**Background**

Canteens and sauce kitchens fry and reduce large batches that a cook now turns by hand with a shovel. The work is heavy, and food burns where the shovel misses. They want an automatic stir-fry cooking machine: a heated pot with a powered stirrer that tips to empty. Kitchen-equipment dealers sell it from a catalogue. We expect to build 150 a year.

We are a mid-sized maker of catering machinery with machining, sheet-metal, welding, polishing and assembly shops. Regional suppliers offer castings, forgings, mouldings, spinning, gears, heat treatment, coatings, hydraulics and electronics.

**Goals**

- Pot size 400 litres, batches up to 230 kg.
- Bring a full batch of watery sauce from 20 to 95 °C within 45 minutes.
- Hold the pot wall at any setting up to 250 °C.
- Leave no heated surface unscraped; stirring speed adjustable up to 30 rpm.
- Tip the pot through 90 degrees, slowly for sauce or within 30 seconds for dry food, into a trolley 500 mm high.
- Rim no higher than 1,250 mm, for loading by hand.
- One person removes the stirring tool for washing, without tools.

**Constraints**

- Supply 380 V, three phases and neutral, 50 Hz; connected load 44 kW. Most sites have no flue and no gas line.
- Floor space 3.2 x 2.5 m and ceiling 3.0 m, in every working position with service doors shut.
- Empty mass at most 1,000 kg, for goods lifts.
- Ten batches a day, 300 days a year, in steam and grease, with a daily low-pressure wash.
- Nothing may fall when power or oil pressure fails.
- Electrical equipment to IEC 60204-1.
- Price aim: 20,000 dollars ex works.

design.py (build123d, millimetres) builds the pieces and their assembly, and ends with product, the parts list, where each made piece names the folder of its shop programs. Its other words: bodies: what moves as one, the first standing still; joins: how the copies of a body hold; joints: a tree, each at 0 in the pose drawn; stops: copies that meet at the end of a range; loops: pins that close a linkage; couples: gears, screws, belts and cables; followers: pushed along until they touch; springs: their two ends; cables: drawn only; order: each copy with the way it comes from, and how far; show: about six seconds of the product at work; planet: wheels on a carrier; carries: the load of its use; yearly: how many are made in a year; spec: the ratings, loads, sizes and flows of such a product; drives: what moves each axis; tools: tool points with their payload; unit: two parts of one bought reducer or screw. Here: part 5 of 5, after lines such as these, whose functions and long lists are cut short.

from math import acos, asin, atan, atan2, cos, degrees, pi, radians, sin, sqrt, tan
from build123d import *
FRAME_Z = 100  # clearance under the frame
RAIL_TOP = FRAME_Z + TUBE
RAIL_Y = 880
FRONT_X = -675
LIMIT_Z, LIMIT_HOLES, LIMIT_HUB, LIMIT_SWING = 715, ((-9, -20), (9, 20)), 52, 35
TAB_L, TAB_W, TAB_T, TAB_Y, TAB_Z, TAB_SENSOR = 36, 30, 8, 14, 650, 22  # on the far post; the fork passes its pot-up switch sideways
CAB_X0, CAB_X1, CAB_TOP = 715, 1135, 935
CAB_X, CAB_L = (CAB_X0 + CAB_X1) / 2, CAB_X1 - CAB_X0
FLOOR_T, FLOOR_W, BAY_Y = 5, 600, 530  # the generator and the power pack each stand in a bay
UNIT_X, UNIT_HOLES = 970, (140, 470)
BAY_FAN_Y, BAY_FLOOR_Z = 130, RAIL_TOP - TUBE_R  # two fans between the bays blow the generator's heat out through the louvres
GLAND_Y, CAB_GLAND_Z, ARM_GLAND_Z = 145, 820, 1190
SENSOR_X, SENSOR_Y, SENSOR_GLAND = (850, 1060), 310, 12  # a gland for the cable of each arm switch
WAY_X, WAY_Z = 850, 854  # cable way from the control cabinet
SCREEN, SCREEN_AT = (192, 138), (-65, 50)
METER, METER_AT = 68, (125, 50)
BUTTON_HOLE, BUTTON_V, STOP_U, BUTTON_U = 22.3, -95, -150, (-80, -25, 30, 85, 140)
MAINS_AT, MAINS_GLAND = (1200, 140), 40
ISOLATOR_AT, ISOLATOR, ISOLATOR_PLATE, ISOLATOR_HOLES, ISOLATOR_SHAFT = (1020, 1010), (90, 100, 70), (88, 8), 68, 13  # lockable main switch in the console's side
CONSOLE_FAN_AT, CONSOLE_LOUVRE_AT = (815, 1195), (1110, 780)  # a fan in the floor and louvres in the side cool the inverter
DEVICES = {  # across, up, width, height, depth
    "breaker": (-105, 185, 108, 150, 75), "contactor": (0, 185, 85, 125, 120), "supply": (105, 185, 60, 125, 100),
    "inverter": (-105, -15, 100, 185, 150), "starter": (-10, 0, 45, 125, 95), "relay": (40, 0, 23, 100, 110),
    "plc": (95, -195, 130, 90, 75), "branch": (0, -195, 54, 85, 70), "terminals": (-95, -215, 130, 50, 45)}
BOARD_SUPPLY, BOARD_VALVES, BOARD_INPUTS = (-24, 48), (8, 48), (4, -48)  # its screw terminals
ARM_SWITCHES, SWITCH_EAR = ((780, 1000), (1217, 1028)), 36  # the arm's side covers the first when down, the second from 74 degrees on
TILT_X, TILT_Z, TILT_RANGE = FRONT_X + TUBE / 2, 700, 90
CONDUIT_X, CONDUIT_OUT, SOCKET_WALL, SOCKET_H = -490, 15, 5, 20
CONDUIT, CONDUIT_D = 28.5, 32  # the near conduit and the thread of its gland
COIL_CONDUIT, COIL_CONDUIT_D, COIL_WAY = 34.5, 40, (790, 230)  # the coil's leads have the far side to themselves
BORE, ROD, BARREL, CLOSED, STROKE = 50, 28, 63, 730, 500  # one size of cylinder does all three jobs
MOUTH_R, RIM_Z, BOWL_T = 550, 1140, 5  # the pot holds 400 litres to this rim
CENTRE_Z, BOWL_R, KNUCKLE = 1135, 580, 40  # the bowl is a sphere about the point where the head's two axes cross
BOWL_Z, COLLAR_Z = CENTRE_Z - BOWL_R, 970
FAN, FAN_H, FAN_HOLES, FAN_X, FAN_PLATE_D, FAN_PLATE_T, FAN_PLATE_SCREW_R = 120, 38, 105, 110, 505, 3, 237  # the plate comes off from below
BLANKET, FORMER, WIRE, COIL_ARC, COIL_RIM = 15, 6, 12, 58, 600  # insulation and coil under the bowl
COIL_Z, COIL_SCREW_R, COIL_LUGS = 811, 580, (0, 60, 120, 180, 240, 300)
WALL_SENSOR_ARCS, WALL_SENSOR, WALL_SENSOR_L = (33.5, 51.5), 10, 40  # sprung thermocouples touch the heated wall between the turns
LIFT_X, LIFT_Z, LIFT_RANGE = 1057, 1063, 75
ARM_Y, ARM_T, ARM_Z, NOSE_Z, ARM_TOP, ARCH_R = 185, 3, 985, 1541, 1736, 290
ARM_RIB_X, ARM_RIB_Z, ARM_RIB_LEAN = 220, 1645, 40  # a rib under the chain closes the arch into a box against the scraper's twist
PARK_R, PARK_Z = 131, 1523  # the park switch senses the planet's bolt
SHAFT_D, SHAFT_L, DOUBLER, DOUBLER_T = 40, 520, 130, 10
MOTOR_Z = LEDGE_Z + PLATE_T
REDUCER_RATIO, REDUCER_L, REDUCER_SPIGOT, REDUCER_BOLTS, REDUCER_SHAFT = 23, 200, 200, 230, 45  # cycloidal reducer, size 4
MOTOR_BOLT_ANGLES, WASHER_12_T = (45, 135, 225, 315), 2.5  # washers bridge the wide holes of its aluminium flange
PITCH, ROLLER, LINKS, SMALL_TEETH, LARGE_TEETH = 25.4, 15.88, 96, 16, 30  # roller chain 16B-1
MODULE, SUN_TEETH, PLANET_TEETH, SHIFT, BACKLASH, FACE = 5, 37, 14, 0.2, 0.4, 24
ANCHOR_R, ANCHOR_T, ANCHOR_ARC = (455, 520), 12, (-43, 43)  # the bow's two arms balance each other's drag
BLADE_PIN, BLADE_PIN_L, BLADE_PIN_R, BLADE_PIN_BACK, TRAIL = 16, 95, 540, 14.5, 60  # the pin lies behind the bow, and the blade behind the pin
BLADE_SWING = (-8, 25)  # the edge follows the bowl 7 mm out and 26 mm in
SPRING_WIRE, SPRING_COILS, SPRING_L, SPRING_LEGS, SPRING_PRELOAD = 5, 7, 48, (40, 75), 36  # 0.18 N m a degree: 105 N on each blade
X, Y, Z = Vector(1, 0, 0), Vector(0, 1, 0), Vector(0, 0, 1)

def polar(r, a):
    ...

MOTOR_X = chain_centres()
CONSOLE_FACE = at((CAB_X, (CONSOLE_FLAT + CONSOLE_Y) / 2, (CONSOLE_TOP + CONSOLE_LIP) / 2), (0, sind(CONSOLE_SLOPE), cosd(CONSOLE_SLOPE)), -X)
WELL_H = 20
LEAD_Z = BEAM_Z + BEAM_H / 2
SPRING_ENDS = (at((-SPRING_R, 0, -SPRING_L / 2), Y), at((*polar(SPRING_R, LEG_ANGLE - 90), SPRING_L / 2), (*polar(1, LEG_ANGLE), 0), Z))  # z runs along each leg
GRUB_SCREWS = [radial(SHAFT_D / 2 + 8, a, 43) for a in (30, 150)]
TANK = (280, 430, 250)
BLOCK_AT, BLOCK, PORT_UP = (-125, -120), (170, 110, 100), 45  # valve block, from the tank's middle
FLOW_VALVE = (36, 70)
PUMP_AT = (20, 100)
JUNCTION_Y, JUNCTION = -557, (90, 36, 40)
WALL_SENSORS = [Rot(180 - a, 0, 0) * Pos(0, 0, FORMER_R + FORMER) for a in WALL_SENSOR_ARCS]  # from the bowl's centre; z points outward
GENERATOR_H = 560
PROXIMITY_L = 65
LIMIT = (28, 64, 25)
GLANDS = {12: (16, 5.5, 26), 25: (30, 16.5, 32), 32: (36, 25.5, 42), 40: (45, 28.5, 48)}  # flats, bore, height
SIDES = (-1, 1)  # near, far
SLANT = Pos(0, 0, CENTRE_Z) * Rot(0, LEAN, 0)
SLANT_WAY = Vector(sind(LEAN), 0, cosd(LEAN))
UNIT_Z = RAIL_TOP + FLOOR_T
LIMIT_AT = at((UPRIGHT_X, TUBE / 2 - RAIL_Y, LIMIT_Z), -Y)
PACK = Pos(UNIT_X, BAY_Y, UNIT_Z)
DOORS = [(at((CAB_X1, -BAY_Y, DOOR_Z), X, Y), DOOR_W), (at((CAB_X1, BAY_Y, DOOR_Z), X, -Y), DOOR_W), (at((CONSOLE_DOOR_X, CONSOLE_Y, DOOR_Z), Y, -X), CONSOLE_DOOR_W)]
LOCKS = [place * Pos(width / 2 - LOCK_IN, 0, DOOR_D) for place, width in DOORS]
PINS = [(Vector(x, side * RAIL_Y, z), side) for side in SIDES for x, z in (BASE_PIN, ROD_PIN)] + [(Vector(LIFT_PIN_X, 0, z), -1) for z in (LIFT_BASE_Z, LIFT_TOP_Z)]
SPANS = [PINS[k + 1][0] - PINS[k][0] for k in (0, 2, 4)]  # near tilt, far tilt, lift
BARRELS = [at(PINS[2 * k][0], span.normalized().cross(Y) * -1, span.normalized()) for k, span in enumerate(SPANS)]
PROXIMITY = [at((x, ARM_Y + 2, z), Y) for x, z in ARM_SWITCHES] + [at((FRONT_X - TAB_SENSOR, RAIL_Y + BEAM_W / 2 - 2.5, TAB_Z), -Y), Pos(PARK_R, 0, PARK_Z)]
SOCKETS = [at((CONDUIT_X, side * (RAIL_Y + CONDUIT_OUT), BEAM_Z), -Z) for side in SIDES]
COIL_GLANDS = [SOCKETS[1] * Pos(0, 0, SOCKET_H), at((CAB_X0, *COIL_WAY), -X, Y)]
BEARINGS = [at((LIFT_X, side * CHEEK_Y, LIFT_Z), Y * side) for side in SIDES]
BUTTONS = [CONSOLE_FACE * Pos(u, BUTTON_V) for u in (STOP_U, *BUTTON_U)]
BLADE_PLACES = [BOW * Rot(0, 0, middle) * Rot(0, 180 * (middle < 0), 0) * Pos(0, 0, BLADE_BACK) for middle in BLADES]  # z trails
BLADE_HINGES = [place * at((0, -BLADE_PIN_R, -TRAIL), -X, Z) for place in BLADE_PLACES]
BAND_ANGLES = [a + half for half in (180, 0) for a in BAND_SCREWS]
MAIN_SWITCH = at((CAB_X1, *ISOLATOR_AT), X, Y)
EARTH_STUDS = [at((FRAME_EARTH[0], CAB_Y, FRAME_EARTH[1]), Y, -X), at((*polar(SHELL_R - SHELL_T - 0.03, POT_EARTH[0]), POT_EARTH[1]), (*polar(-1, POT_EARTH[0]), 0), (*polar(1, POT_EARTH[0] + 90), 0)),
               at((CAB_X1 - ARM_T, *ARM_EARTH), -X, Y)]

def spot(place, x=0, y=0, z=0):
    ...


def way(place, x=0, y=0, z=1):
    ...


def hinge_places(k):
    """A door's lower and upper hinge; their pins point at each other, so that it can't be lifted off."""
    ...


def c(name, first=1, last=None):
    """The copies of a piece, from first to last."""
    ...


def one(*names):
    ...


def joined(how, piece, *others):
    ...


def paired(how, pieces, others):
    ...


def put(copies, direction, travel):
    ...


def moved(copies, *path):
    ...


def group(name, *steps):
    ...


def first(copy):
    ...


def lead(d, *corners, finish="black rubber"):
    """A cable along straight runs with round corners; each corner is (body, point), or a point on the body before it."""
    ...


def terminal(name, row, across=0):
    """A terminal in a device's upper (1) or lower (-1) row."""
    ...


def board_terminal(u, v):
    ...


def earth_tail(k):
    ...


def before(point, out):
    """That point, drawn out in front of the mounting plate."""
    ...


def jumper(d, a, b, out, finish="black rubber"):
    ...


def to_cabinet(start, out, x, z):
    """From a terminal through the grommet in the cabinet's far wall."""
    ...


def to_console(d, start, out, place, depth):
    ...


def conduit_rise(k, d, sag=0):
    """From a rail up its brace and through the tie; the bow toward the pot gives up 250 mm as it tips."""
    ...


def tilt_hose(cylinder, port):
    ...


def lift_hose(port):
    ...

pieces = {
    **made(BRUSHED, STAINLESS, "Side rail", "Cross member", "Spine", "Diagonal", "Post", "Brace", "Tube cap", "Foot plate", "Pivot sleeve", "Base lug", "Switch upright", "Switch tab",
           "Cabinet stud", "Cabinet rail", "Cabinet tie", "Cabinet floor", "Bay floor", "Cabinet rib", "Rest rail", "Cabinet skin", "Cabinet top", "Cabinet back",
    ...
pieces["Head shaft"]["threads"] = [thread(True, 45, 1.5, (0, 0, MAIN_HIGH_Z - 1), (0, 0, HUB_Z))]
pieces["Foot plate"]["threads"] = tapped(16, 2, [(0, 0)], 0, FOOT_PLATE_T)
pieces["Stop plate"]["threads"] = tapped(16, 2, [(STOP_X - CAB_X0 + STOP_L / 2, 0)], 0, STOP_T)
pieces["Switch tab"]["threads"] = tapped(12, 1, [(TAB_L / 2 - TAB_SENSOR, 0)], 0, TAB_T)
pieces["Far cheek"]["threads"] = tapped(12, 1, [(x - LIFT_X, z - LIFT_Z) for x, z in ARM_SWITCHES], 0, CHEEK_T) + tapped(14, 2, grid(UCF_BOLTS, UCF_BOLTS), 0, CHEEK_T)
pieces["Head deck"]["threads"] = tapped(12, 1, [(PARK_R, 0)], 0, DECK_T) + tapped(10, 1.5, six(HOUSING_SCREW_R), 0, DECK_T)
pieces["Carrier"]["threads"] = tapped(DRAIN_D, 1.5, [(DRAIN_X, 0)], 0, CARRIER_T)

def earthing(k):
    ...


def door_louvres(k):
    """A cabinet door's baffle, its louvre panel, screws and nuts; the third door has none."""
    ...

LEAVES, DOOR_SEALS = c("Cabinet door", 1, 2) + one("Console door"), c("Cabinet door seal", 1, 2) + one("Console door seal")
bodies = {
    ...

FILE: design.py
    **{f"{name} barrel": c("Cylinder barrel", k) + c("Hose elbow", 2 * k - 1, 2 * k) for k, name in enumerate(("near", "far", "lift"), 1)},
    **{f"{name} rod": c("Cylinder rod", k) + c("Cylinder eye", k) for k, name in enumerate(("near", "far", "lift"), 1)},
    "arm": one("Arm skin", "Soffit", "Arm rib", "Arm back", "Column floor", "Column beam", "Stop backing", "Head deck", "Arm shaft", "Arm pad", "Lid", "Lid rim", "Stop plate", "Stop bolt", "Motor plate", "Reducer case", "Motor stator",
               "Chain", "Head housing", "Main seal", "Sun gear") + c("Ledge", 1, 2) + c("Doubler", 1, 2) + c("Lid bar", 1, 2) + c("Lid screw", 1, 4) + c("Stop gusset", 1, 2)
    + c("Thin nut M16", 5) + c("Washer M12", 1, 8) + c("Plate bolt", 1, 4) + c("Reducer bolt", 1, 6) + c("Motor bolt", 1, 4) + c("Housing bolt", 1, 6) + c("Head bearing cup", 1, 2)
    + c("Sun screw", 1, 6) + c("Lift lug", 3, 4) + c("Louvre panel", 2) + c("Louvre baffle", 2) + c("Louvre screw", 5, 8) + c("Gland M25", 3, 4) + c("Gland nut M25", 3, 4) + one("Park switch")
    + c("Switch nut", 4) + c("Weld nut M5", 1, 4) + earthing(3) + c("Flange bearing ring", 1, 2) + c("Grub screw", 1, 4) + c("Cylinder pin", 6) + c("Circlip 25", 6)
    + c("Grease nipple", 3, 4) + c("Fan", 6) + c("Fan filter", 4) + c("Fan screw", 11, 12) + c("Nut M4", 11, 12),
    "switch lever": one("Switch lever"),
    "main switch": one("Main switch knob"),
    "rotor": one("Motor rotor", "Reducer input"),
    "drive shaft": one("Reducer output", "Reducer key", "Drive sprocket") + c("Sprocket washer", 2) + c("End bolt", 2),
    "drum": c("Head key", 1, 2) + one("Head shaft", "Head spacer", "Shaft nut", "Head sprocket", "Sprocket washer", "End bolt", "Carrier", "Drum", "Drum rim", "Drum seal", "Drain plug", "Dowel", "Quill", "Probe arm",
                "Probe boss", "Food probe") + c("Spindle seal", 1, 2) + c("Head bearing cone", 1, 2) + c("Carrier screw", 1, 5) + c("Spindle cup", 1, 2) + c("Grease nipple", 5),
    "spindle": one("Spindle", "Seal collar", "Planet gear", "Spindle spacer", "Planet washer", "Planet bolt", "Coupling pin", "Stem head", "Stem", "Stem plug", "Anchor")
    + c("Planet key", 1, 2) + c("Spindle cone", 1, 2) + c("Bow lug", 1, 6) + c("Blade pin", 1, 3) + c("Split pin", 1, 3) + c("Blade spring", 1, 3),
    **{f"blade {k}": c("Blade holder", k) + c("Holder ear", 2 * k - 1, 2 * k) + c("Blade", k) + c("Blade strip", k)
       + c("Blade spacer", 3 * k - 2, 3 * k) + c("Blade bolt", 3 * k - 2, 3 * k) + c("Blade nut", 3 * k - 2, 3 * k) for k in (1, 2, 3)},
    **{f"door {k}": [leaf, seal] + c("Hinge knuckle", 2 * k - 1, 2 * k) + c("Lock barrel", k) + c("Lock nut", k) + sum(door_louvres(k), [])
       for k, (leaf, seal) in enumerate(zip(LEAVES, DOOR_SEALS), 1)},
    **{f"cam {k}": c("Lock plug", k) + c("Lock cam", k) for k in (1, 2, 3)},
}

CHEEKS = one("Cheek", "Far cheek")
RAILS, CONSOLE_SIDES = c("Side rail", 1, 2), one("Console side", "Console vent side")
# Seams are TIG welded and pickled; nuts and studs are projection and stud welded.
# Every screw of the head and the sprockets is set with food-grade thread locker, which is not listed
joins = [
    *[join for rail in RAILS for join in joined("weld", rail, *c("Cross member", 1, 3), "Cabinet skin-1")],
    *joined("weld", "Spine-1", *c("Cross member", 1, 2)), *joined("weld", "Cross member-1", *c("Diagonal", 1, 2)),
    *[join for name in ("Diagonal", "Post", "Brace", "Tube cap") for join in paired("weld", RAILS, c(name, 1, 2))],
    *[join for others in (c("Brace", 1, 2), c("Tube cap", 3, 4), c("Pivot sleeve", 1, 2)) for join in paired("weld", c("Post", 1, 2), others)],
    *[join for k in (1, 2) for name in ("Foot plate", "Base lug") for join in joined("weld", RAILS[k - 1], *c(name, 2 * k - 1, 2 * k))],
    *[join for k in (1, 2) for join in joined("press", f"Pivot sleeve-{k}", *c("Pivot bush", 2 * k - 1, 2 * k))],
    ["Switch upright-1", "Brace-1", "weld"], ["Switch tab-1", "Post-2", "weld"],
    *paired("weld", c("Cabinet stud", 1, 8), [RAILS[0], *c("Cross member", 2) * 2, RAILS[1], RAILS[0], *c("Cross member", 3) * 2, RAILS[1]]),
    *joined("weld", "Cabinet rail-1", *c("Cabinet stud", 1, 4), *c("Cabinet tie", 1, 4), "Cabinet skin-1"),
    *joined("weld", "Cabinet rail-2", *c("Cabinet stud", 5, 8), *c("Cabinet tie", 1, 4), "Cabinet back-1"),
    *[join for floor in c("Cabinet floor", 1, 2) for join in joined("weld", floor, *c("Cross member", 2, 3))],
    *[join for k in (1, 2) for join in joined("weld", f"Cabinet floor-{k}", *c("Weld nut M8", 4 * k - 3, 4 * k))],
    *[join for piece in ("Bay floor-1", *c("Cabinet rib", 1, 2)) for join in joined("weld", piece, *c("Cross member", 2, 3))],
    *joined("weld", "Rest rail-1", *c("Cabinet stud", 2, 3), "Cabinet skin-1"),
    *joined("weld", "Cabinet top-1", "Cabinet skin-1", "Cabinet back-1", *CHEEKS, "Console hood-1", *c("Cabinet rail", 1, 2), *c("Cabinet tie", 2, 3)),
    *paired("weld", CHEEKS, c("Cabinet tie", 2, 3)),
    *paired("weld", c("Earth stud", 1, 3), one("Cabinet skin", "Shell half", "Arm back")),
    *paired("weld", c("Louvre baffle", 1, 4), one("Cabinet back", "Arm back") + c("Cabinet door", 1, 2)),
    *joined("weld", "Cabinet skin-1", "Cabinet back-1", "Pot rest-1", "Console floor-1", *CONSOLE_SIDES, *c("Panel boss", 1, 4)),
    *joined("weld", "Pot rest-1", *c("Rest cap", 1, 2)), *joined("weld", "Cabinet pad-1", "Cabinet back-1", *c("Cabinet rib", 1, 2), *c("Lift lug", 1, 2)),
    *joined("weld", "Cabinet back-1", "Cross member-3", *c("Hinge pin", 1, 4)), *joined("weld", "Console hood-1", *CONSOLE_SIDES, "Console floor-1", *c("Hinge pin", 5, 6)),
    *[join for k, leaf in enumerate(LEAVES, 1) for join in joined("weld", leaf, *c("Hinge knuckle", 2 * k - 1, 2 * k))],
    *paired("glue", DOOR_SEALS, LEAVES), *paired("tie", one("Cable tie", "Far cable tie"), c("Brace", 1, 2)),
    *joined("weld", "Bowl-1", *one("Sensor well", "Front collar", "Rear collar", "Top ring", "Pot tab")), *joined("weld", "Front collar-1", *one("Rear collar", "Spout")),
    *joined("weld", "Top ring-1", *c("Band", 1, 2), "Pot tab-1"), ["Band-1", "Band-2", "weld"], ["Shell half-1", "Shell half-2", "weld"],
    *[join for k in (1, 2) for join in joined("weld", f"Shell half-{k}", "Bottom cone-1", *c("Vent hood", 2 * k - 1, 2 * k), *c("Wedge plate", 2 * k - 1, 2 * k),
                                              f"Wedge end-{k}", f"Wedge side-{k}", *c("Coil lug", 7 - 3 * k, 9 - 3 * k), *c("Weld nut M6", 3 * k - 2, 3 * k))],
    *joined("weld", "Bottom cone-1", *c("Weld nut M6", 7, 12)), ["Blanket-1", "Coil former-1", "rests"], *paired("weld", one("Conduit socket", "Coil socket"), one("Near tilt arm", "Far tilt arm")),
    *[join for k, arm in enumerate(one("Near tilt arm", "Far tilt arm"), 1)
      for join in joined("weld", arm, f"Arm cap-{k}", f"Wedge end-{k}", f"Clevis pad-{k}", *c("Wedge plate", 2 * k - 1, 2 * k), *c("Fork plate", 2 * k - 1, 2 * k))],
    *[join for k in (1, 2) for wall in ("Wedge end", "Wedge side") for join in joined("weld", f"{wall}-{k}", *c("Wedge plate", 2 * k - 1, 2 * k))],
    *[join for k in (1, 2) for join in joined("weld", f"Clevis pad-{k}", *c("Rod lug", 2 * k - 1, 2 * k))],
    *joined("weld", "Arm skin-1", *one("Soffit", "Arm rib", "Arm back", "Column floor", "Column beam", "Stop backing", "Head deck"), *c("Ledge", 1, 2), *c("Doubler", 1, 2), *c("Lid bar", 1, 2)),
    *joined("weld", "Arm shaft-1", *c("Doubler", 1, 2)), *joined("weld", "Arm pad-1", "Arm back-1", *c("Lift lug", 3, 4)),
    *joined("weld", "Arm back-1", "Column beam-1", *c("Weld nut M5", 1, 4)),
    *joined("weld", "Soffit-1", "Arm rib-1", "Head deck-1", "Stop backing-1", "Stop plate-1", *c("Stop gusset", 1, 2)), *joined("weld", "Stop plate-1", *c("Stop gusset", 1, 2)), ["Lid-1", "Lid rim-1", "weld"],
    *paired("clamp", one("Screen clip", "Meter clip"), one("Touchscreen", "Temperature meter")),
    *joined("press", "Head housing-1", *c("Head bearing cup", 1, 2), "Main seal-1"), *joined("press", "Head shaft-1", "Head bearing cone-1", "Dowel-1"),
    *joined("press", "Quill-1", *c("Spindle cup", 1, 2), *c("Spindle seal", 1, 2)), ["Spindle-1", "Spindle cone-1", "press"],
    *joined("weld", "Carrier-1", *one("Drum", "Quill")), ["Drum-1", "Drum rim-1", "weld"], *joined("weld", "Probe arm-1", *one("Quill", "Probe boss")),
    *joined("weld", "Stem-1", *one("Stem head", "Stem plug")), *joined("weld", "Anchor-1", "Stem plug-1", *c("Bow lug", 1, 6)),
    *[join for k in (1, 2, 3) for join in joined("weld", f"Blade holder-{k}", *c("Holder ear", 2 * k - 1, 2 * k))],
    *paired("snap", c("Circlip 30", 1, 2) + c("Circlip 25", 1, 6) + one("Coupling pin"), c("Pivot pin", 1, 2) + c("Cylinder pin", 1, 6) + one("Spindle")),
]

HEAD_AXIS = {"at": [0, 0, CENTRE_Z], "axis": [0, 0, 1]}
MOTOR_AXIS = {"at": [MOTOR_X, 0, MOTOR_Z], "axis": [0, 0, 1]}
joints = [
    {"name": "tilt", "type": "hinge", "on": "frame", "moves": "pot", "at": [TILT_X, 0, TILT_Z], "axis": [0, -1, 0], "range": [0, TILT_RANGE], "after": {"lift": LIFT_RANGE}},
    {"name": "lift", "type": "hinge", "on": "frame", "moves": "arm", "at": [LIFT_X, 0, LIFT_Z], "axis": [0, 1, 0], "range": [0, LIFT_RANGE], "after": {"tilt": 0, "orbit": 0}},
    {"name": "orbit", "type": "hinge", "on": "arm", "moves": "drum", **HEAD_AXIS},
    {"name": "spin", "type": "hinge", "on": "drum", "moves": "spindle", "at": [0, 0, CENTRE_Z], "axis": list(SLANT_WAY)},
    *[{"name": f"blade {k}", "type": "hinge", "on": "spindle", "moves": f"blade {k}", "at": list(place.position), "axis": list(way(place)), "range": list(BLADE_SWING)}
      for k, place in enumerate(BLADE_HINGES, 1)],
    {"name": "switch lever", "type": "hinge", "on": "frame", "moves": "switch lever", "at": list(spot(LIMIT_AT, 0, LIMIT_HUB)), "axis": list(way(LIMIT_AT)), "range": [0, LIMIT_SWING]},
    {"name": "main switch", "type": "hinge", "on": "frame", "moves": "main switch", "at": list(MAIN_SWITCH.position), "axis": list(way(MAIN_SWITCH)), "range": [0, 90],
     "holds_by": one("Main switch knob", "Main switch")},
    {"name": "drive shaft", "type": "hinge", "on": "arm", "moves": "drive shaft", **MOTOR_AXIS},
    {"name": "rotor", "type": "hinge", "on": "arm", "moves": "rotor", **MOTOR_AXIS},
    *[joint for k, name in enumerate(("near", "far", "lift")) for joint in (
        {"name": f"{name} swing", "type": "hinge", "on": "frame", "moves": f"{name} barrel", "at": list(PINS[2 * k][0]), "axis": [0, 1, 0]},
        {"name": f"{name} stroke", "type": "slide", "on": f"{name} barrel", "moves": f"{name} rod", "at": list(PINS[2 * k + 1][0]), "axis": list(SPANS[k].normalized()),
         "range": [CLOSED - SPANS[k].length, CLOSED + STROKE - SPANS[k].length]})],
    *[joint for k, (place, _) in enumerate(DOORS, 1) for joint in (
        {"name": f"door {k}", "type": "hinge", "on": "frame", "moves": f"door {k}", "at": list(hinge_places(k - 1)[0]), "axis": list(way(place, 0, -1, 0)), "range": [0, 176],
         "after": {f"lock {k}": 90}, "holds_by": "hand"},
        {"name": f"lock {k}", "type": "hinge", "on": f"door {k}", "moves": f"cam {k}", "at": list(LOCKS[k - 1].position), "axis": list(way(place)), "range": [0, 90],
         "holds_by": [f"Lock plug-{k}", f"Lock barrel-{k}"]})],
]

PANEL_WAY, DESK_WAY = Y, way(CONSOLE_FACE)
order = [
    # each sleeve is welded into its loose post and bored; the posts are welded to the frame on a line-up bar through both sleeves
    *[group(f"post {k}", first(f"Post-{k}"), put(f"Pivot sleeve-{k}", Y, 100), put(f"Tube cap-{k + 2}", Z, 20)) for k in (1, 2)],
    # the frame and the cabinet are welded and levelled
    first("Side rail-1"), put(c("Cross member", 1, 3), Y, 50), put("Side rail-2", Y, 50), put(["Spine-1", *c("Diagonal", 1, 2)], Z, 100),
    put(c("Tube cap", 1, 2), -X, 20), put(c("Foot plate", 1, 4), -Z, 20), put("@post 1", Z, 50), put("@post 2", Z, 50), put(c("Base lug", 1, 4), Z, 50), put(c("Brace", 1, 2), X + Z, 100),
    put("Switch upright-1", Y, 30), put("Switch tab-1", -X, 30),
    put(c("Cabinet stud", 1, 8), Z, 50), put("Bay floor-1", Z, 20), put(c("Cabinet floor", 1, 2), Z, 50), put(c("Weld nut M8", 1, 8), -Z, 20), put(c("Cabinet rib", 1, 2), Z, 20),
    put("Rest rail-1", -X, 50), put(c("Cabinet rail", 1, 2), Z, 50), put(c("Cabinet tie", 1, 4), Z, 60),
    put("Cabinet skin-1", Z, 900), group("cabinet back", first("Cabinet back-1"), put("Louvre baffle-1", -X, 20)), put("@cabinet back", X, 30), put("Cabinet top-1", Z, 30), put(CHEEKS, Z, 30),
    group("rest", first("Pot rest-1"), put("Rest cap-1", -Z, 20), put("Rest cap-2", Z, 20)), put("@rest", -X, 30),
    put("Cabinet pad-1", X, 30), put(c("Lift lug", 1, 2), X, 30), put(c("Panel boss", 1, 4) + one("Earth stud"), Y, 30), put(CONSOLE_SIDES, Y, 30), put("Console floor-1", -Z, 30),
    put("Console hood-1", Y, 400),
    put(c("Pivot bush", 1) + c("Pivot bush", 3), -Y, 40), put(c("Pivot bush", 2) + c("Pivot bush", 4), Y, 40), put(c("Thin nut M16", 1, 4), -Z, 20), put(c("Foot", 1, 4), -Z, 50),
    put(c("Rail grommet", 1, 4) + c("Gland M12", 1, 2), Z, 15), put("Wall grommet-1", Y, 15), put(c("Hose grommet", 1, 2) + c("Gland M25", 1, 2), X, 20),
    *[moved(f"Gland nut M25-{k}", X * -120, Y * (385 * side), Z * -200, X * 300) for k, side in enumerate(SIDES, 1)], moved(c("Gland nut M12", 1, 2), Z * -150, X * 400),
    put("Gland M40-1", X, 20), put("Gland nut M40-1", -X, 20), put("Coil gland-2", -X, 20), moved("Gland nut M40-2", X * 60, Y * -100, X * 400),
    put("Earth lug-1", Y, 20), put("Earth nut-1", Y, 20), put(c("Louvre panel", 1) + c("Louvre panel", 3), X, 20),
    put(c("Louvre screw", 1, 4) + c("Louvre screw", 9, 12), X, 20), moved(c("Nut M5", 1, 4), X * -120, Y * 500, X * 300),
    *[moved(copies, X * -150, Z * -250, Y * 400) for copies in ("Louvre filter-1", c("Nut M5", 5, 8))],
    *[moved(copies, Z * 120, X * 60, Y * 250) for copies in ("Fan-3", c("Fan screw", 5, 6))],
    *[moved(copies, Z * 80, Y * (400 * side), X * 400) for k, side in enumerate(SIDES, 4) for copies in (f"Fan-{k}", c("Fan screw", 2 * k - 1, 2 * k))],
    put(c("Fan filter", 1, 3), -Z, 20), put(c("Nut M4", 5, 10), -Z, 20),
    put(one("Limit switch", "Switch lever"), -Y, 50), put(c("Switch screw", 1, 2), -Y, 40), put(c("Proximity switch", 1, 2), Y, 30), put(c("Switch nut", 1, 2), Y, 60),
    put("Proximity switch-3", -Y, 50), put("Switch nut-3", -Y, 40),
    # the shell with its tilt arms, then the coil, then the bowl
    group("bowl", first("Bowl-1"), put("Sensor well-1", -Z, 20), put("Top ring-1", Z, 30), put("Front collar-1", Z, 30), put("Rear collar-1", Z, 30), put("Spout-1", -X, 50),
          put("Band-1", -Z, 40), put("Band-2", -Z, 40), put("Pot tab-1", Z, 30), put("Thermocouple-1", -Z, 20)),
    group("coil", first("Coil former-1"), put("Coil winding-1", -Z, 300), put("Coil ferrites-1", -Z, 300), put("Blanket-1", Z, 300),
          *[put(f"Wall thermocouple-{k}", way(place), 40) for k, place in enumerate(WALL_SENSORS, 1)]),
    *[group(f"tilt arm {k}", first(arm), put(f"Arm cap-{k}", -X, 20), put(f"Fork plate-{2 * k - 1}", -Y, 20), put(f"Fork plate-{2 * k}", Y, 20), put(f"Clevis pad-{k}", -Z, 20),
            put(c("Rod lug", 2 * k - 1, 2 * k) + [socket], -Z, 20), put(f"Wedge end-{k}", X, 20), put(f"Wedge plate-{2 * k - 1}", -Z, 20),
            put(f"Wedge side-{k}", Z, 80), put(f"Wedge plate-{2 * k}", Z, 20)) for k, (arm, socket) in enumerate((one("Near tilt arm", "Conduit socket"), one("Far tilt arm", "Coil socket")), 1)],
    group("fans", first("Fan plate-1"), put(c("Fan", 1, 2), Z, 20), put(c("Fan screw", 1, 4), Z, 50), put(c("Nut M4", 1, 4), -Z, 20)),
    group("pot", first("Bottom cone-1"), put(c("Weld nut M6", 7, 12), Z, 300), put("Shell half-1", -Y, 700), put("Shell half-2", Y, 700), put(c("Coil lug", 1, 6), Z, 200),
          *[moved(f"Weld nut M6-{k}", (*polar(-20, a), 0), Z * 60) for k, a in enumerate(BAND_ANGLES, 1)], moved("Earth stud-2", way(EARTH_STUDS[1]) * 20, Z * 100),
          *[put(f"Vent hood-{k}", (*polar(1, a), 0), 40) for k, a in enumerate((225, 315, 45, 135), 1)], put("@tilt arm 1", -Y, 60), put("@tilt arm 2", Y, 60),
          put(one("Gland M32", "Coil gland"), -Z, 20), *[moved(f"Lead grommet-{k}", Y * (-20 * side), X * 60, Z * 160) for k, side in enumerate(SIDES, 1)],
          *[moved(copy, way(EARTH_STUDS[1]) * 20, Z * 120) for copy in earthing(2)[1:]],
          put("@fans", -Z, 60), put(c("Fan plate screw", 1, 6), -Z, 20), put("@coil", Z, 500), put(c("Washer M8", 1, 6), Z, 150), put(c("Coil bolt", 1, 6), Z, 170),
          put("@bowl", Z, 500), *[moved(f"Band washer-{k}", Z * -25, (*polar(150, a), 0)) for k, a in enumerate(BAND_ANGLES, 1)],
          *[put(f"Band bolt-{k}", (*polar(1, a), 0), 20) for k, a in enumerate(BAND_ANGLES, 1)]),
    put("@pot", Z, 1000),
    *[step for k, side in enumerate(SIDES, 1) for step in (put(f"Pivot pin-{k}", Y * side, 130), put(f"Circlip 30-{k}", Y * -side, 20), put(f"Grease nipple-{k}", Y * side, 20))],
    *[group(f"cylinder {k}", {"put": c("Cylinder barrel", k) + c("Cylinder rod", k) + c("Cylinder eye", k)}, put(c("Hose elbow", 2 * k - 1, 2 * k), way(BARRELS[k - 1]), 20)) for k in (1, 2, 3)],
    *[moved(f"@cylinder {k}", way(BARRELS[k - 1]) * 70, X * 60, Y * (150 * side)) for k, side in enumerate(SIDES, 1)],
    *[step for k in (1, 2, 3, 4) for step in (put(f"Cylinder pin-{k}", Y * PINS[k - 1][1], 80), put(f"Circlip 25-{k}", Y * -PINS[k - 1][1], 15))],
    {"put": one("Cable tie", "Far cable tie"), "in_place": "tied"},
    # the head, the gearmotor and the arm
    # each lower cone is pressed onto its bare shaft, over the seal; the shaft then slides through its upper cone. Cups and seals are drawn in with a threaded bar.
    group("spindle", first("Spindle-1"), put("Spindle seal-1", SLANT_WAY, 230), put("Spindle cone-1", SLANT_WAY, 220), put("Spindle spacer-1", SLANT_WAY, 200)),
    group("drum", first("Carrier-1"), put("Quill-1", -SLANT_WAY, 60), put("Drum-1", Z, 30), put("Drum rim-1", Z, 20), put("Probe arm-1", X, 30), put("Probe boss-1", X, 30),
          put("Spindle cup-1", -SLANT_WAY, 50), *[moved(copy, SLANT_WAY * out, Z * 100) for copy, out in (("Spindle cup-2", 34), ("Spindle cone-2", 34), ("Spindle seal-2", 12), ("Seal collar-1", 16))],
          moved("Planet gear-1", (Z - X) * 20, Z * 100), put("@spindle", -SLANT_WAY, 230), moved(c("Planet key", 1, 2), SLANT_WAY * 40, Z * 60),
          moved("Planet washer-1", (Z - X) * 10, Z * 60), put("Planet bolt-1", SLANT_WAY, 80), put("Food probe-1", -Z, 30),
          put("Grease nipple-5", Y, 20), put("Drain plug-1", -Z, 20), put("Drum seal-1", Z, 20)),
    group("head shaft", first("Head shaft-1"), put("Main seal-1", Z, 220), put("Head bearing cone-1", Z, 210), put("Head spacer-1", Z, 190), put("Dowel-1", -Z, 30)),
    group("head", first("Head housing-1"), put("Head bearing cup-1", -Z, 50), put("Head bearing cup-2", Z, 30), put("@head shaft", -Z, 220), put("Head bearing cone-2", Z, 125),
          put("Shaft nut-1", Z, 100), put("Head key-1", X, 20), put("Head key-2", -X, 20), put("Grease nipple-3", -X, 20), put("Grease nipple-4", Z, 20)),
    group("motor", {"put": one("Motor stator", "Motor rotor")}),
    group("gearmotor", {"put": one("Reducer case", "Reducer input", "Reducer output")}, put("@motor", -Z, 80),
          *[moved(f"Washer M12-{k}", Z * -10, (*polar(100, a), 0)) for k, a in enumerate(MOTOR_BOLT_ANGLES, 5)],
          *[moved(f"Motor bolt-{k}", Z * -31, (*polar(100, a), 0)) for k, a in enumerate(MOTOR_BOLT_ANGLES, 1)], put("Motor plate-1", Z, 130),
          put(c("Reducer bolt", 1, 6), Z, 40), put("Reducer key-1", X, 20), put("Drive sprocket-1", Z, 85), put("Sprocket washer-2", Z, 20), put("End bolt-2", Z, 40)),
    group("arm back", first("Arm back-1"), put(c("Weld nut M5", 1, 4) + c("Earth stud", 3) + c("Louvre baffle", 2), -X, 20)),
    group("lid", first("Lid-1"), put("Lid rim-1", -Z, 20)),
    group("arm", first("Arm skin-1"), put("Soffit-1", -X - Z, 30), put("Head deck-1", -Z, 30), put("Arm rib-1", Z, 280),
          put(c("Ledge", 1, 2), Z, 200), put(c("Doubler", 1, 2), X, 200), put("Arm shaft-1", Y, SHAFT_L),
          put("Stop backing-1", -Z, 150), put("Column beam-1", X, 60), put("@arm back", X, 30), put("Column floor-1", -Z, 20),
          put(c("Lid bar", 1, 2), Z, 20), put("Arm pad-1", X, 20), put(c("Lift lug", 3, 4), X, 20), put("Stop plate-1", -X, 20), put(c("Stop gusset", 1, 2), Z - X, 20),
          put("Thin nut M16-5", -Z, 20), put("Stop bolt-1", -Z, 50), put(c("Gland M25", 3, 4), X, 20),
          *[moved(f"Gland nut M25-{k}", X * -80, Y * (-70 * side), Z * 600) for k, side in enumerate(SIDES, 3)], *[moved(copy, X * -80, Y * 80, Z * 450) for copy in earthing(3)[1:]],
          put("Fan-6", Z, 780), put(c("Fan screw", 11, 12), Z, 780), put("Fan filter-4", -Z, 20), put(c("Nut M4", 11, 12), -Z, 20),
          put("@head", Z, 320), put(c("Housing bolt", 1, 6), Z, 40), put("Sun gear-1", -Z, 100), put(c("Sun screw", 1, 6), -Z, 90),
          put("Park switch-1", Z, 240), put("Switch nut-4", Z, 200), put("@drum", -Z, 120), put(c("Carrier screw", 1, 5), -Z, 40),
          put("Head sprocket-1", Z, 120), put("Sprocket washer-1", Z, 20), put("End bolt-1", Z, 40), put("@gearmotor", Z, 680), put(c("Washer M12", 1, 4), Z, 20), put(c("Plate bolt", 1, 4), Z, 40),
          {"put": ["Chain-1"], "in_place": "opened"}, put("Louvre panel-2", X, 20), put(c("Louvre screw", 5, 8), X, 20), put("@lid", Z, 30), put(c("Lid screw", 1, 4), Z, 20)),
    *[group(f"blade {k}", first(f"Blade holder-{k}"), put(c("Holder ear", 2 * k - 1, 2 * k), -way(place), 20), put(c("Blade bolt", 3 * k - 2, 3 * k), -way(place), 40),
            *[put(copies, way(place), 40) for copies in (c("Blade spacer", 3 * k - 2, 3 * k), c("Blade", k), c("Blade strip", k), c("Blade nut", 3 * k - 2, 3 * k))])
      for k, place in enumerate(BLADE_PLACES, 1)],
    group("scraper", first("Stem-1"), put("Stem head-1", SLANT_WAY, 30), put("Stem plug-1", -SLANT_WAY, 30), put("Anchor-1", -SLANT_WAY, 30),
          *[put(c("Bow lug", 2 * k - 1, 2 * k), way(place), 20) for k, place in enumerate(BLADE_PLACES, 1)],
          *[step for k, (place, hinge) in enumerate(zip(BLADE_PLACES, BLADE_HINGES), 1) for step in (
              put(f"Blade spring-{k}", way(place), 60), put(f"@blade {k}", way(place), 80), put(f"Blade pin-{k}", way(hinge), BLADE_PIN_L + 2), put(f"Split pin-{k}", way(hinge, 0, 1, 0), 30))]),
    group("stirrer", first("@arm"), put("@scraper", -SLANT_WAY, 110), put("Coupling pin-1", Y, 80)),
    put("@stirrer", Z, 700),
    *[step for k, side in enumerate(SIDES, 1) for step in (put(c("Flange bearing", k) + c("Flange bearing ring", k), Y * side, 60), moved(c("Bearing bolt", 4 * k - 3, 4 * k), Y * (60 * side), X * 200),
                                                           *[put(f"Grub screw-{2 * k - 1 + j}", way(BEARINGS[k - 1] * seat), 20) for j, seat in enumerate(GRUB_SCREWS)])],
    put("@cylinder 3", X, 80), put(c("Cylinder pin", 5, 6), -Y, 80), put(c("Circlip 25", 5, 6), Y, 15),
    # power pack, generator, controls and doors
    group("power pack", first("Oil tank-1"), put(one("Pump motor", "Valve block"), Z, 30), put(c("Pack bolt", 1, 8), Z, 30)),
    moved("@power pack", Z * 20, X * 450), moved("Generator-1", Z * 20, X * 450), moved(c("Unit bolt", 1, 8), Z * 40, X * 400),
    group("panel", first("Mounting plate-1"), put(one("Breaker", "Branch breaker", "Contactor", "Power supply", "Inverter", "Pump starter", "Safety relay", "PLC", "Mains terminals") + c("Earth lug", 4), PANEL_WAY, 20),
          put(c("Device screw", 1, 2 * len(DEVICES)) + one("Earth bolt") + c("Standoff", 1, 4), PANEL_WAY, 20), put("Earth nut-4", -PANEL_WAY, 20), put("Valve board-1", PANEL_WAY, 20), put(c("Board screw", 1, 4), PANEL_WAY, 20)),
    *[put(unit, DESK_WAY, 90) for unit in (one("Touchscreen", "Screen glass"), one("Temperature meter", "Meter glass"), one("Emergency stop body", "Emergency stop head"),
                                           *[c("Push button", k) + c("Button cap", k) for k in range(1, 6)])],
    *[moved(clip, DESK_WAY * -80, (u, 0, -400), Y * 400) for clip, u in zip(one("Screen clip", "Meter clip") + c("Button nut", 1, 6), (SCREEN_AT[0], METER_AT[0], STOP_U, *BUTTON_U))],
    moved("Main switch-1", X * -30, Z * -250, X * -120, Y * 400), put(one("Main switch plate", "Main switch knob"), X, 40), put(c("Main switch screw", 1, 4), X, 30),
    put("@panel", PANEL_WAY, 400), put(c("Unit bolt", 9, 12), PANEL_WAY, 20),
    *[step for k, (place, _) in enumerate(DOORS, 1) for step in (
        group(f"door {k}", first(LEAVES[k - 1]),
              put(c("Lock barrel", k) + c("Lock plug", k), way(place), 30), put(f"Lock nut-{k}", -way(place), 25), put(f"Lock cam-{k}", -way(place), 10),
              *[put(copies, way(place) * side, 20) for copies, side in zip(door_louvres(k), (-1, 1, 1, -1))]),
        moved(f"@door {k}", way(place, -18, 0, 0), way(place) * 60),
        *[put(c("Hinge pin", j) + c("Hinge knuckle", j), way(place), 30) for j in (2 * k - 1, 2 * k)])],  # the hinges are welded on with the door shut
    {"put": DOOR_SEALS, "in_place": "wound"},  # last, the sealing strip is run from its roll round each opened door
]

# Rails and what hangs on them:
#   380 V 3N~ 50 Hz, 70 A in 35 mm2: mains terminals > lockable main switch > 4-pole 80 A breaker with earth leakage trip > contactor > generator (61 A at its limit of 38 kW; through the far
#     conduit the coil; through the near one the pot's two 230 V fans and the bowl's three thermocouples; in the cabinet its two 230 V fans).
#   380 V, 9 A in 2.5 mm2: that breaker > 16 A branch breaker > inverter (5.1 A; stirring motor and its thermistor), pump starter (3.6 A; pump motor) and power supply.
#   230 V, 0.2 A: one phase and the neutral of the branch breaker > the console's fan and, by a pair in the motor's cable, the arm's fan.
#   24 V, 5 A: power supply > safety relay, PLC (touchscreen, meter, buttons, limit switch, three proximity switches, park switch), valve board (four solenoids of 1.2 A,
#     one at a time) and flow valve (0.8 A, set by the PLC's 0-10 V).
#   Earth: mains terminals > the frame's stud and the mounting plate's bolt; by the near conduit to the pot's stud, by the motor's cable to the arm's.
#   The stop button opens the safety relay, which drops the contactor, the inverter's torque and the 24 V of the valve board and of the PLC's outputs, the pump starter's too.
#   Pot and arm move only while their buttons are held: the pot only with the arm up, the arm only with the pot down and the head parked, and the head only with both down.
#   The tilt starts at 0.2 degrees a second, which pours 2.3 l/s through the spout; the touchscreen sets it up to 4 for dry food and the way back.
#   The coil heats only with the pot down. The generator holds the hottest thermocouple to 250 C, and its cut-out trips at 260.
GENERATOR_TOP = UNIT_Z + GENERATOR_H
CONDUIT_END = spot(SOCKETS[0], z=SOCKET_H + GLANDS[CONDUIT_D][2])
COIL_CONDUIT_END, COIL_CONDUIT_START = [spot(place, z=GLANDS[COIL_CONDUIT_D][2]) for place in COIL_GLANDS]
JUNCTION_Z = COIL_Z + FORMER + JUNCTION[2] / 2
MOTOR_BOX = (MOTOR_X + 115, MOTOR_Z - REDUCER_L - 110)
FLOW_PLUG = spot(PACK, BLOCK_AT[0] + (BLOCK[0] + FLOW_VALVE[1]) / 2, BLOCK_AT[1], TANK[2] + (BLOCK[2] + FLOW_VALVE[0]) / 2)
SWITCH_IN, SWITCH_OUT = spot(MAIN_SWITCH, ISOLATOR[0] / 2, -25, -ISOLATOR[2] / 2), spot(MAIN_SWITCH, 0, -ISOLATOR[1] / 2, -ISOLATOR[2] / 2)
cables = [
    lead(28, (1600, MAINS_AT[0], 14), (1450, MAINS_AT[0], 14), (1250, *MAINS_AT), (CAB_X1 - 20, *MAINS_AT)),
    *[lead(9, (CAB_X1 - 20, *MAINS_AT), (1070 - 12 * k, MAINS_AT[0] - 10, MAINS_AT[1] + 10), before(pole, 120), pole, finish="green plastic" if k == 4 else "black rubber")
      for k in range(5) for pole in [terminal("terminals", -1, 26 * (k - 2))]],
    *[jumper(8, terminal("terminals", 1, 52), earth_tail(k), out, "green plastic") for k, out in ((0, 170), (3, 90))],
    lead(6, ("pot", (-JUNCTION[0] / 2, JUNCTION_Y, JUNCTION_Z + 10)), (earth_tail(1).X, JUNCTION_Y, JUNCTION_Z + 10), (earth_tail(1).X, earth_tail(1).Y, JUNCTION_Z), earth_tail(1), finish="green plastic"),
    lead(5, ("arm", (MOTOR_BOX[0] + 20, -52, MOTOR_BOX[1] - 25)), (MOTOR_BOX[0] + 20, -110, MOTOR_BOX[1] - 25), earth_tail(2) - Z * 46, earth_tail(2), finish="green plastic"),
    lead(20, terminal("terminals", 1, -26), before(terminal("terminals", 1, -26), 250), before(SWITCH_IN, 250) - Z * 150, before(SWITCH_IN, 230), SWITCH_IN),
    lead(20, SWITCH_OUT, SWITCH_OUT - Z * 55, before(terminal("breaker", 1, -15), 170) + Z * 115, before(terminal("breaker", 1, -15), 170), terminal("breaker", 1, -15)),
    jumper(20, terminal("breaker", -1), terminal("contactor", 1), 200),
    jumper(10, terminal("breaker", -1, 30), terminal("branch", 1), 225),
    jumper(10, terminal("branch", -1, -14), terminal("inverter", 1), 185),
    jumper(8, terminal("branch", -1), terminal("starter", 1), 150),
    jumper(7, terminal("branch", -1, 14), terminal("supply", 1), 170),
    jumper(5, terminal("branch", -1, -22), terminal("inverter", -1, 14), 205, "grey plastic"),
    lead(5, terminal("branch", -1, 22), before(terminal("branch", -1, 22), 100), (930, CONSOLE_FAN_AT[1] + 45, FRAME_Z + FAN_H / 2),
         (CONSOLE_FAN_AT[0] + FAN / 2, CONSOLE_FAN_AT[1] + 45, FRAME_Z + FAN_H / 2), finish="grey plastic"),
    *[lead(5, (UNIT_X - 60 - 20 * k, TANK[1] / 2 - BAY_Y, 400 + 20 * k), (UNIT_X - 60 - 20 * k, side * BAY_FAN_Y, 400 + 20 * k), (CAB_X - 95, side * BAY_FAN_Y, RAIL_TOP + 80),
           (CAB_X - 95, side * BAY_FAN_Y, BAY_FLOOR_Z + FAN_H / 2), (CAB_X - FAN / 2, side * BAY_FAN_Y, BAY_FLOOR_Z + FAN_H / 2), finish="grey plastic") for k, side in enumerate(SIDES)],
    *[jumper(5, a, b, out, "blue plastic") for a, b, out in (
        (terminal("supply", -1, -15), terminal("relay", 1), 135), (terminal("supply", -1, 15), terminal("plc", -1, 60), 140),
        (terminal("relay", 1, -6), terminal("contactor", 1, 28), 145), (terminal("relay", -1), board_terminal(*BOARD_SUPPLY), 130),
        (terminal("plc", 1, 30), board_terminal(*BOARD_INPUTS), 100), (terminal("plc", 1, -60), terminal("inverter", -1, 30), 170), (terminal("plc", 1, -45), terminal("starter", -1), 120),
        (terminal("relay", 1, 6), terminal("inverter", -1, -30), 195))],
    to_console(6, terminal("relay", -1, 6), 265, BUTTONS[0], 48), to_console(7, terminal("plc", -1, -60), 200, CONSOLE_FACE * Pos(*SCREEN_AT), 32),
    to_console(6, terminal("plc", -1, 45), 190, CONSOLE_FACE * Pos(*METER_AT), 70),
    *[to_console(4, terminal("plc", -1, -45 + 15 * k), 275, place, 48) for k, place in enumerate(BUTTONS[1:])],
    lead(20, *to_cabinet(terminal("contactor", -1), 290, 800, WAY_Z), (800, -200, WAY_Z), (900, -450, WAY_Z), (900, -450, GENERATOR_TOP)),
    lead(6, *to_cabinet(terminal("plc", 1, 60), 230, 820, WAY_Z - 12), (820, -150, WAY_Z - 12), (960, -380, WAY_Z - 12), (960, -380, GENERATOR_TOP), finish="grey plastic"),
    lead(14, *to_cabinet(terminal("inverter", -1), 215, 838, WAY_Z + 6), (838, 300, WAY_Z + 6), (900, -GLAND_Y, CAB_GLAND_Z), (1228, -GLAND_Y, CAB_GLAND_Z),
         ("arm", (1228, -GLAND_Y, ARM_GLAND_Z)), (MOTOR_BOX[0], -GLAND_Y, ARM_GLAND_Z), (MOTOR_BOX[0], -GLAND_Y, MOTOR_BOX[1]), (MOTOR_BOX[0], -52, MOTOR_BOX[1])),
    lead(5, ("arm", (MOTOR_BOX[0] - 15, 45, MOTOR_BOX[1] - 52)), (MOTOR_BOX[0] - 15, 45, ARM_Z + FAN_H / 2), (CAB_X + FAN / 2, 45, ARM_Z + FAN_H / 2), finish="grey plastic"),

    lead(10, *to_cabinet(terminal("starter", -1, 12), 160, 856, WAY_Z - 10), (856, 490, WAY_Z - 10), (UNIT_X + 20, 525, WAY_Z - 10), spot(PACK, PUMP_AT[0], PUMP_AT[1] - 105, TANK[2] + 162)),
    *[lead(6, *to_cabinet(board_terminal(BOARD_VALVES[0] + 10 * side, BOARD_VALVES[1]), 110, 868 + 8 * k, WAY_Z - 14), (868 + 8 * k, BAY_Y + BLOCK_AT[1] + 28 * side, WAY_Z - 14),
           spot(PACK, BLOCK_AT[0] + 23 + 8 * k, BLOCK_AT[1] + 28 * side, TANK[2] + BLOCK[2] + 56), finish="grey plastic") for k, side in enumerate(SIDES)],
    lead(6, *to_cabinet(terminal("plc", 1, 52), 125, 884, WAY_Z - 14), (884, BAY_Y + BLOCK_AT[1], WAY_Z - 14), FLOW_PLUG + Z * 200, FLOW_PLUG, finish="grey plastic"),
    lead(10, *to_cabinet(terminal("plc", 1, -30), 150, 892, WAY_Z - 8), (892, 420, WAY_Z - 8), (960, GLAND_Y, CAB_GLAND_Z), (1215, GLAND_Y, CAB_GLAND_Z), ("arm", (1215, GLAND_Y, ARM_GLAND_Z)),
         (1066, GLAND_Y, ARM_GLAND_Z), (1066, 160, 1555), (765, 165, 1555), (765, 165, ARM_RIB_Z + 20), (600, 165, ARM_RIB_Z + 6), (ARM_RIB_X - 50, 165, ARM_RIB_Z + 6),
         (PARK_R, 0, 1635), spot(PROXIMITY[3], z=PROXIMITY_L)),
    *[lead(5, *to_cabinet(terminal("plc", 1, 15 * k - 15), 240, 864 + 12 * k, WAY_Z + 10), (SENSOR_X[k], SENSOR_Y, WAY_Z + 10), (SENSOR_X[k], SENSOR_Y, z), (x, SENSOR_Y, z),
           spot(PROXIMITY[k], z=PROXIMITY_L), finish="grey plastic") for k, (x, z) in enumerate(ARM_SWITCHES)],
    lead(5, *to_cabinet(terminal("plc", 1, 15), 235, 888, WAY_Z + 10), (888, RAIL_Y, 650), (888, RAIL_Y, 130), (520, RAIL_Y, 130), (430, RAIL_Y, 195), (380, 835, 186), (-500, 825, 186),
         (FRONT_X - TAB_SENSOR, 825, 400), spot(PROXIMITY[2], 0, 0, PROXIMITY_L + 16) - Z * 90, spot(PROXIMITY[2], z=PROXIMITY_L + 16), spot(PROXIMITY[2], z=PROXIMITY_L), finish="grey plastic"),
    lead(6, *to_cabinet(terminal("plc", 1, 45), 245, 902, WAY_Z + 8), (815, 300, 875), (815, -RAIL_Y, 875), (815, -RAIL_Y, 168), (500, -RAIL_Y + 12, 168), (450, -RAIL_Y + 16, 192), (370, -815, 186),
         (150, -815, 186), (-100, -846, 184), (-330, -850, 184), (-370, -848, 270), (-382, -848, 380), (-410, -850, 490), (-470, -852, 560), spot(LIMIT_AT, 0, -90, 12), spot(LIMIT_AT, 0, -LIMIT[1] / 2, 12)),
    # the near corrugated conduit holds the fans' supply, the earth and three screened thermocouple pairs, a bundle of 14 in a bore of 23
    lead(CONDUIT, (905, -BAY_Y - TANK[1] / 2, 620), (905, -RAIL_Y, 620), (905, -RAIL_Y, 120), (520, -RAIL_Y, 120), (458, -RAIL_Y, 204), (330, -822, 210), (180, -822, 207),
         *conduit_rise(0, CONDUIT, 90), (-420, -872, 535), ("pot", CONDUIT_END - Z * 105), CONDUIT_END),
    lead(14, ("pot", CONDUIT_END), (CONDUIT_X, CONDUIT_END.Y, LEAD_Z + 15), (-380, CONDUIT_END.Y, LEAD_Z + 15), (-250, -RAIL_Y - 10, LEAD_Z),
         (-60, -RAIL_Y - 10, LEAD_Z), (0, -780, LEAD_Z), (0, JUNCTION_Y - JUNCTION[1] / 2, LEAD_Z)),
    # the far conduit holds the coil's two litz leads, which fill 34 % of its bore of 29; a draw wire is laid in each tilt arm before it is welded shut
    *[lead(WIRE, (870, TANK[1] / 2 - BAY_Y, 330 + apart), (870, -220, 330 + apart), (790, -150, 330 + apart), (790, COIL_WAY[0], COIL_WAY[1] + apart), COIL_CONDUIT_START + Z * apart) for apart in (-7, 7)],
    lead(COIL_CONDUIT, COIL_CONDUIT_START, (200, *COIL_WAY), *conduit_rise(1, COIL_CONDUIT), ("pot", COIL_CONDUIT_END - Z * 140), COIL_CONDUIT_END),
    *[lead(WIRE, ("pot", COIL_CONDUIT_END + Y * apart), (CONDUIT_X, COIL_CONDUIT_END.Y + apart, LEAD_Z + 10), (-250, COIL_CONDUIT_END.Y + apart, LEAD_Z), (apart / 2 - 60, COIL_CONDUIT_END.Y + apart, LEAD_Z),
           (apart, 780, LEAD_Z), (apart, JUNCTION[1] / 2 - JUNCTION_Y, LEAD_Z)) for apart in (-7, 7)],
    *[lead(5, ("pot", (side * JUNCTION[0] / 2, JUNCTION_Y, JUNCTION_Z)), (side * FAN_X, JUNCTION_Y - 5, JUNCTION_Z), (side * FAN_X, -608, JUNCTION_Z), (side * FAN_X, -608, 480),
           (side * FAN_X, -280, 232), (side * FAN_X, -FAN / 2, 232), finish="grey plastic") for side in SIDES],
    lead(4, ("pot", (30, JUNCTION_Y - JUNCTION[1] / 2, JUNCTION_Z)), (30, -618, JUNCTION_Z), (30, -618, 520), (0, -300, 440), (0, 0, 440), (0, 0, BOWL_Z - BOWL_T - WELL_H - 30), finish="green plastic"),
    *[lead(4, ("pot", (x, JUNCTION_Y - JUNCTION[1] / 2, JUNCTION_Z)), (x, -618, JUNCTION_Z), (x, -618, (tail + way(place) * 40).Z), tail + way(place) * 40, tail, finish="green plastic")
      for x, place in zip((-30, -20), WALL_SENSORS) for tail in [spot(place, z=WALL_SENSOR_L) + Z * CENTRE_Z]],
    # hydraulic hoses, DN8
    *[tilt_hose(cylinder, port) for cylinder in (0, 1) for port in (0, 1)], lift_hose(0), lift_hose(1),
]

ORBIT_RATIO = REDUCER_RATIO * LARGE_TEETH / SMALL_TEETH
product = {
    "name": "Automatic stir-fry cooking machine, 400 l, induction",
    "yearly": 150,
    "pieces": pieces,
    "bodies": bodies,
    "joins": joins,
    "joints": joints,
    "loops": [{"between": [f"{name} rod", body], "at": list(PINS[2 * k + 1][0]), "axis": [0, 1, 0]} for k, (name, body) in enumerate((("near", "pot"), ("far", "pot"), ("lift", "arm")))],
    "couples": [
        {"follows": "spin", "drive": "orbit", "ratio": SUN_TEETH / PLANET_TEETH, "between": one("Planet gear", "Sun gear"), "planet": True},
        {"follows": "drive shaft", "drive": "orbit", "between": one("Drive sprocket", "Head sprocket"), "belt": "Chain-1"},
        {"follows": "rotor", "drive": "drive shaft", "ratio": -REDUCER_RATIO, "between": one("Reducer input", "Reducer output"), "unit": True}],
    "stops": [{"joint": f"blade {k}", "at": end, "between": [f"Holder ear-{2 * k}", "Anchor-1"]} for k in (1, 2, 3) for end in BLADE_SWING]
    + [{"joint": "tilt", "at": 0, "between": ["Pot tab-1", "Rest cap-2"]}, {"joint": "lift", "at": 0, "between": one("Stop bolt", "Pot tab")}],
    "followers": [{"joint": "switch lever", "between": one("Switch lever", "Near tilt arm"), "toward": 1},
                  *[{"joint": f"blade {k}", "between": [f"Blade-{k}", "Bowl-1"], "toward": -1} for k in (1, 2, 3)]],
    "springs": [{"copy": f"Blade spring-{k}", "from": ["spindle", list(spot(place * SPRING_ENDS[0], z=SPRING_LEGS[0]))],
                 "to": [f"blade {k}", list(spot(place * SPRING_ENDS[1], z=SPRING_LEGS[1]))]} for k, place in enumerate(BLADE_HINGES, 1)],
    "drives": [
        {"joint": "tilt", "by": one("Cylinder barrel", "Cylinder rod"), "rated": 4100, "peak": 4800, "speed": 4, "brake": True},
        # the ring side of one piston at 60 and 70 bar on a lever of 188 mm, throttled; the brake is its pilot check valves
        {"joint": "lift", "by": ["Cylinder barrel-3", "Cylinder rod-3"], "rated": 1500, "peak": 1770, "speed": 6, "brake": True},
        # 14.7 N m through 23 x 30 / 16 at 87 %; the inverter gives 150 % for a minute
        {"joint": "orbit", "by": one("Motor stator", "Motor rotor"), "rated": 550, "peak": 825, "speed": round(1430 * 6 / ORBIT_RATIO)}],
    "tools": [{"on": "Bowl-1", "at": [0, 0, 800], "payload_kg": 230}, {"on": "Anchor-1", "at": list(spot(SLANT, z=-ANCHOR_R[1])), "payload_kg": 5}],
    "carries": [{"on": ["Bowl-1"], "newtons": 2300}],
    "cables": cables,
    "order": order,
    "show": [{"move": {"orbit": 720}, "seconds": 3, "steady": True}, {"move": {"lift": LIFT_RANGE}, "seconds": 1.5}, {"move": {"tilt": TILT_RANGE}, "seconds": 1.5},
             {"move": {"tilt": 0}, "seconds": 1}, {"move": {"lift": 0}, "seconds": 1}],
    "spec": {"grams": 790000, "volts": 380, "watts": 44000, "hot": {"Bowl-1": 250}},
}
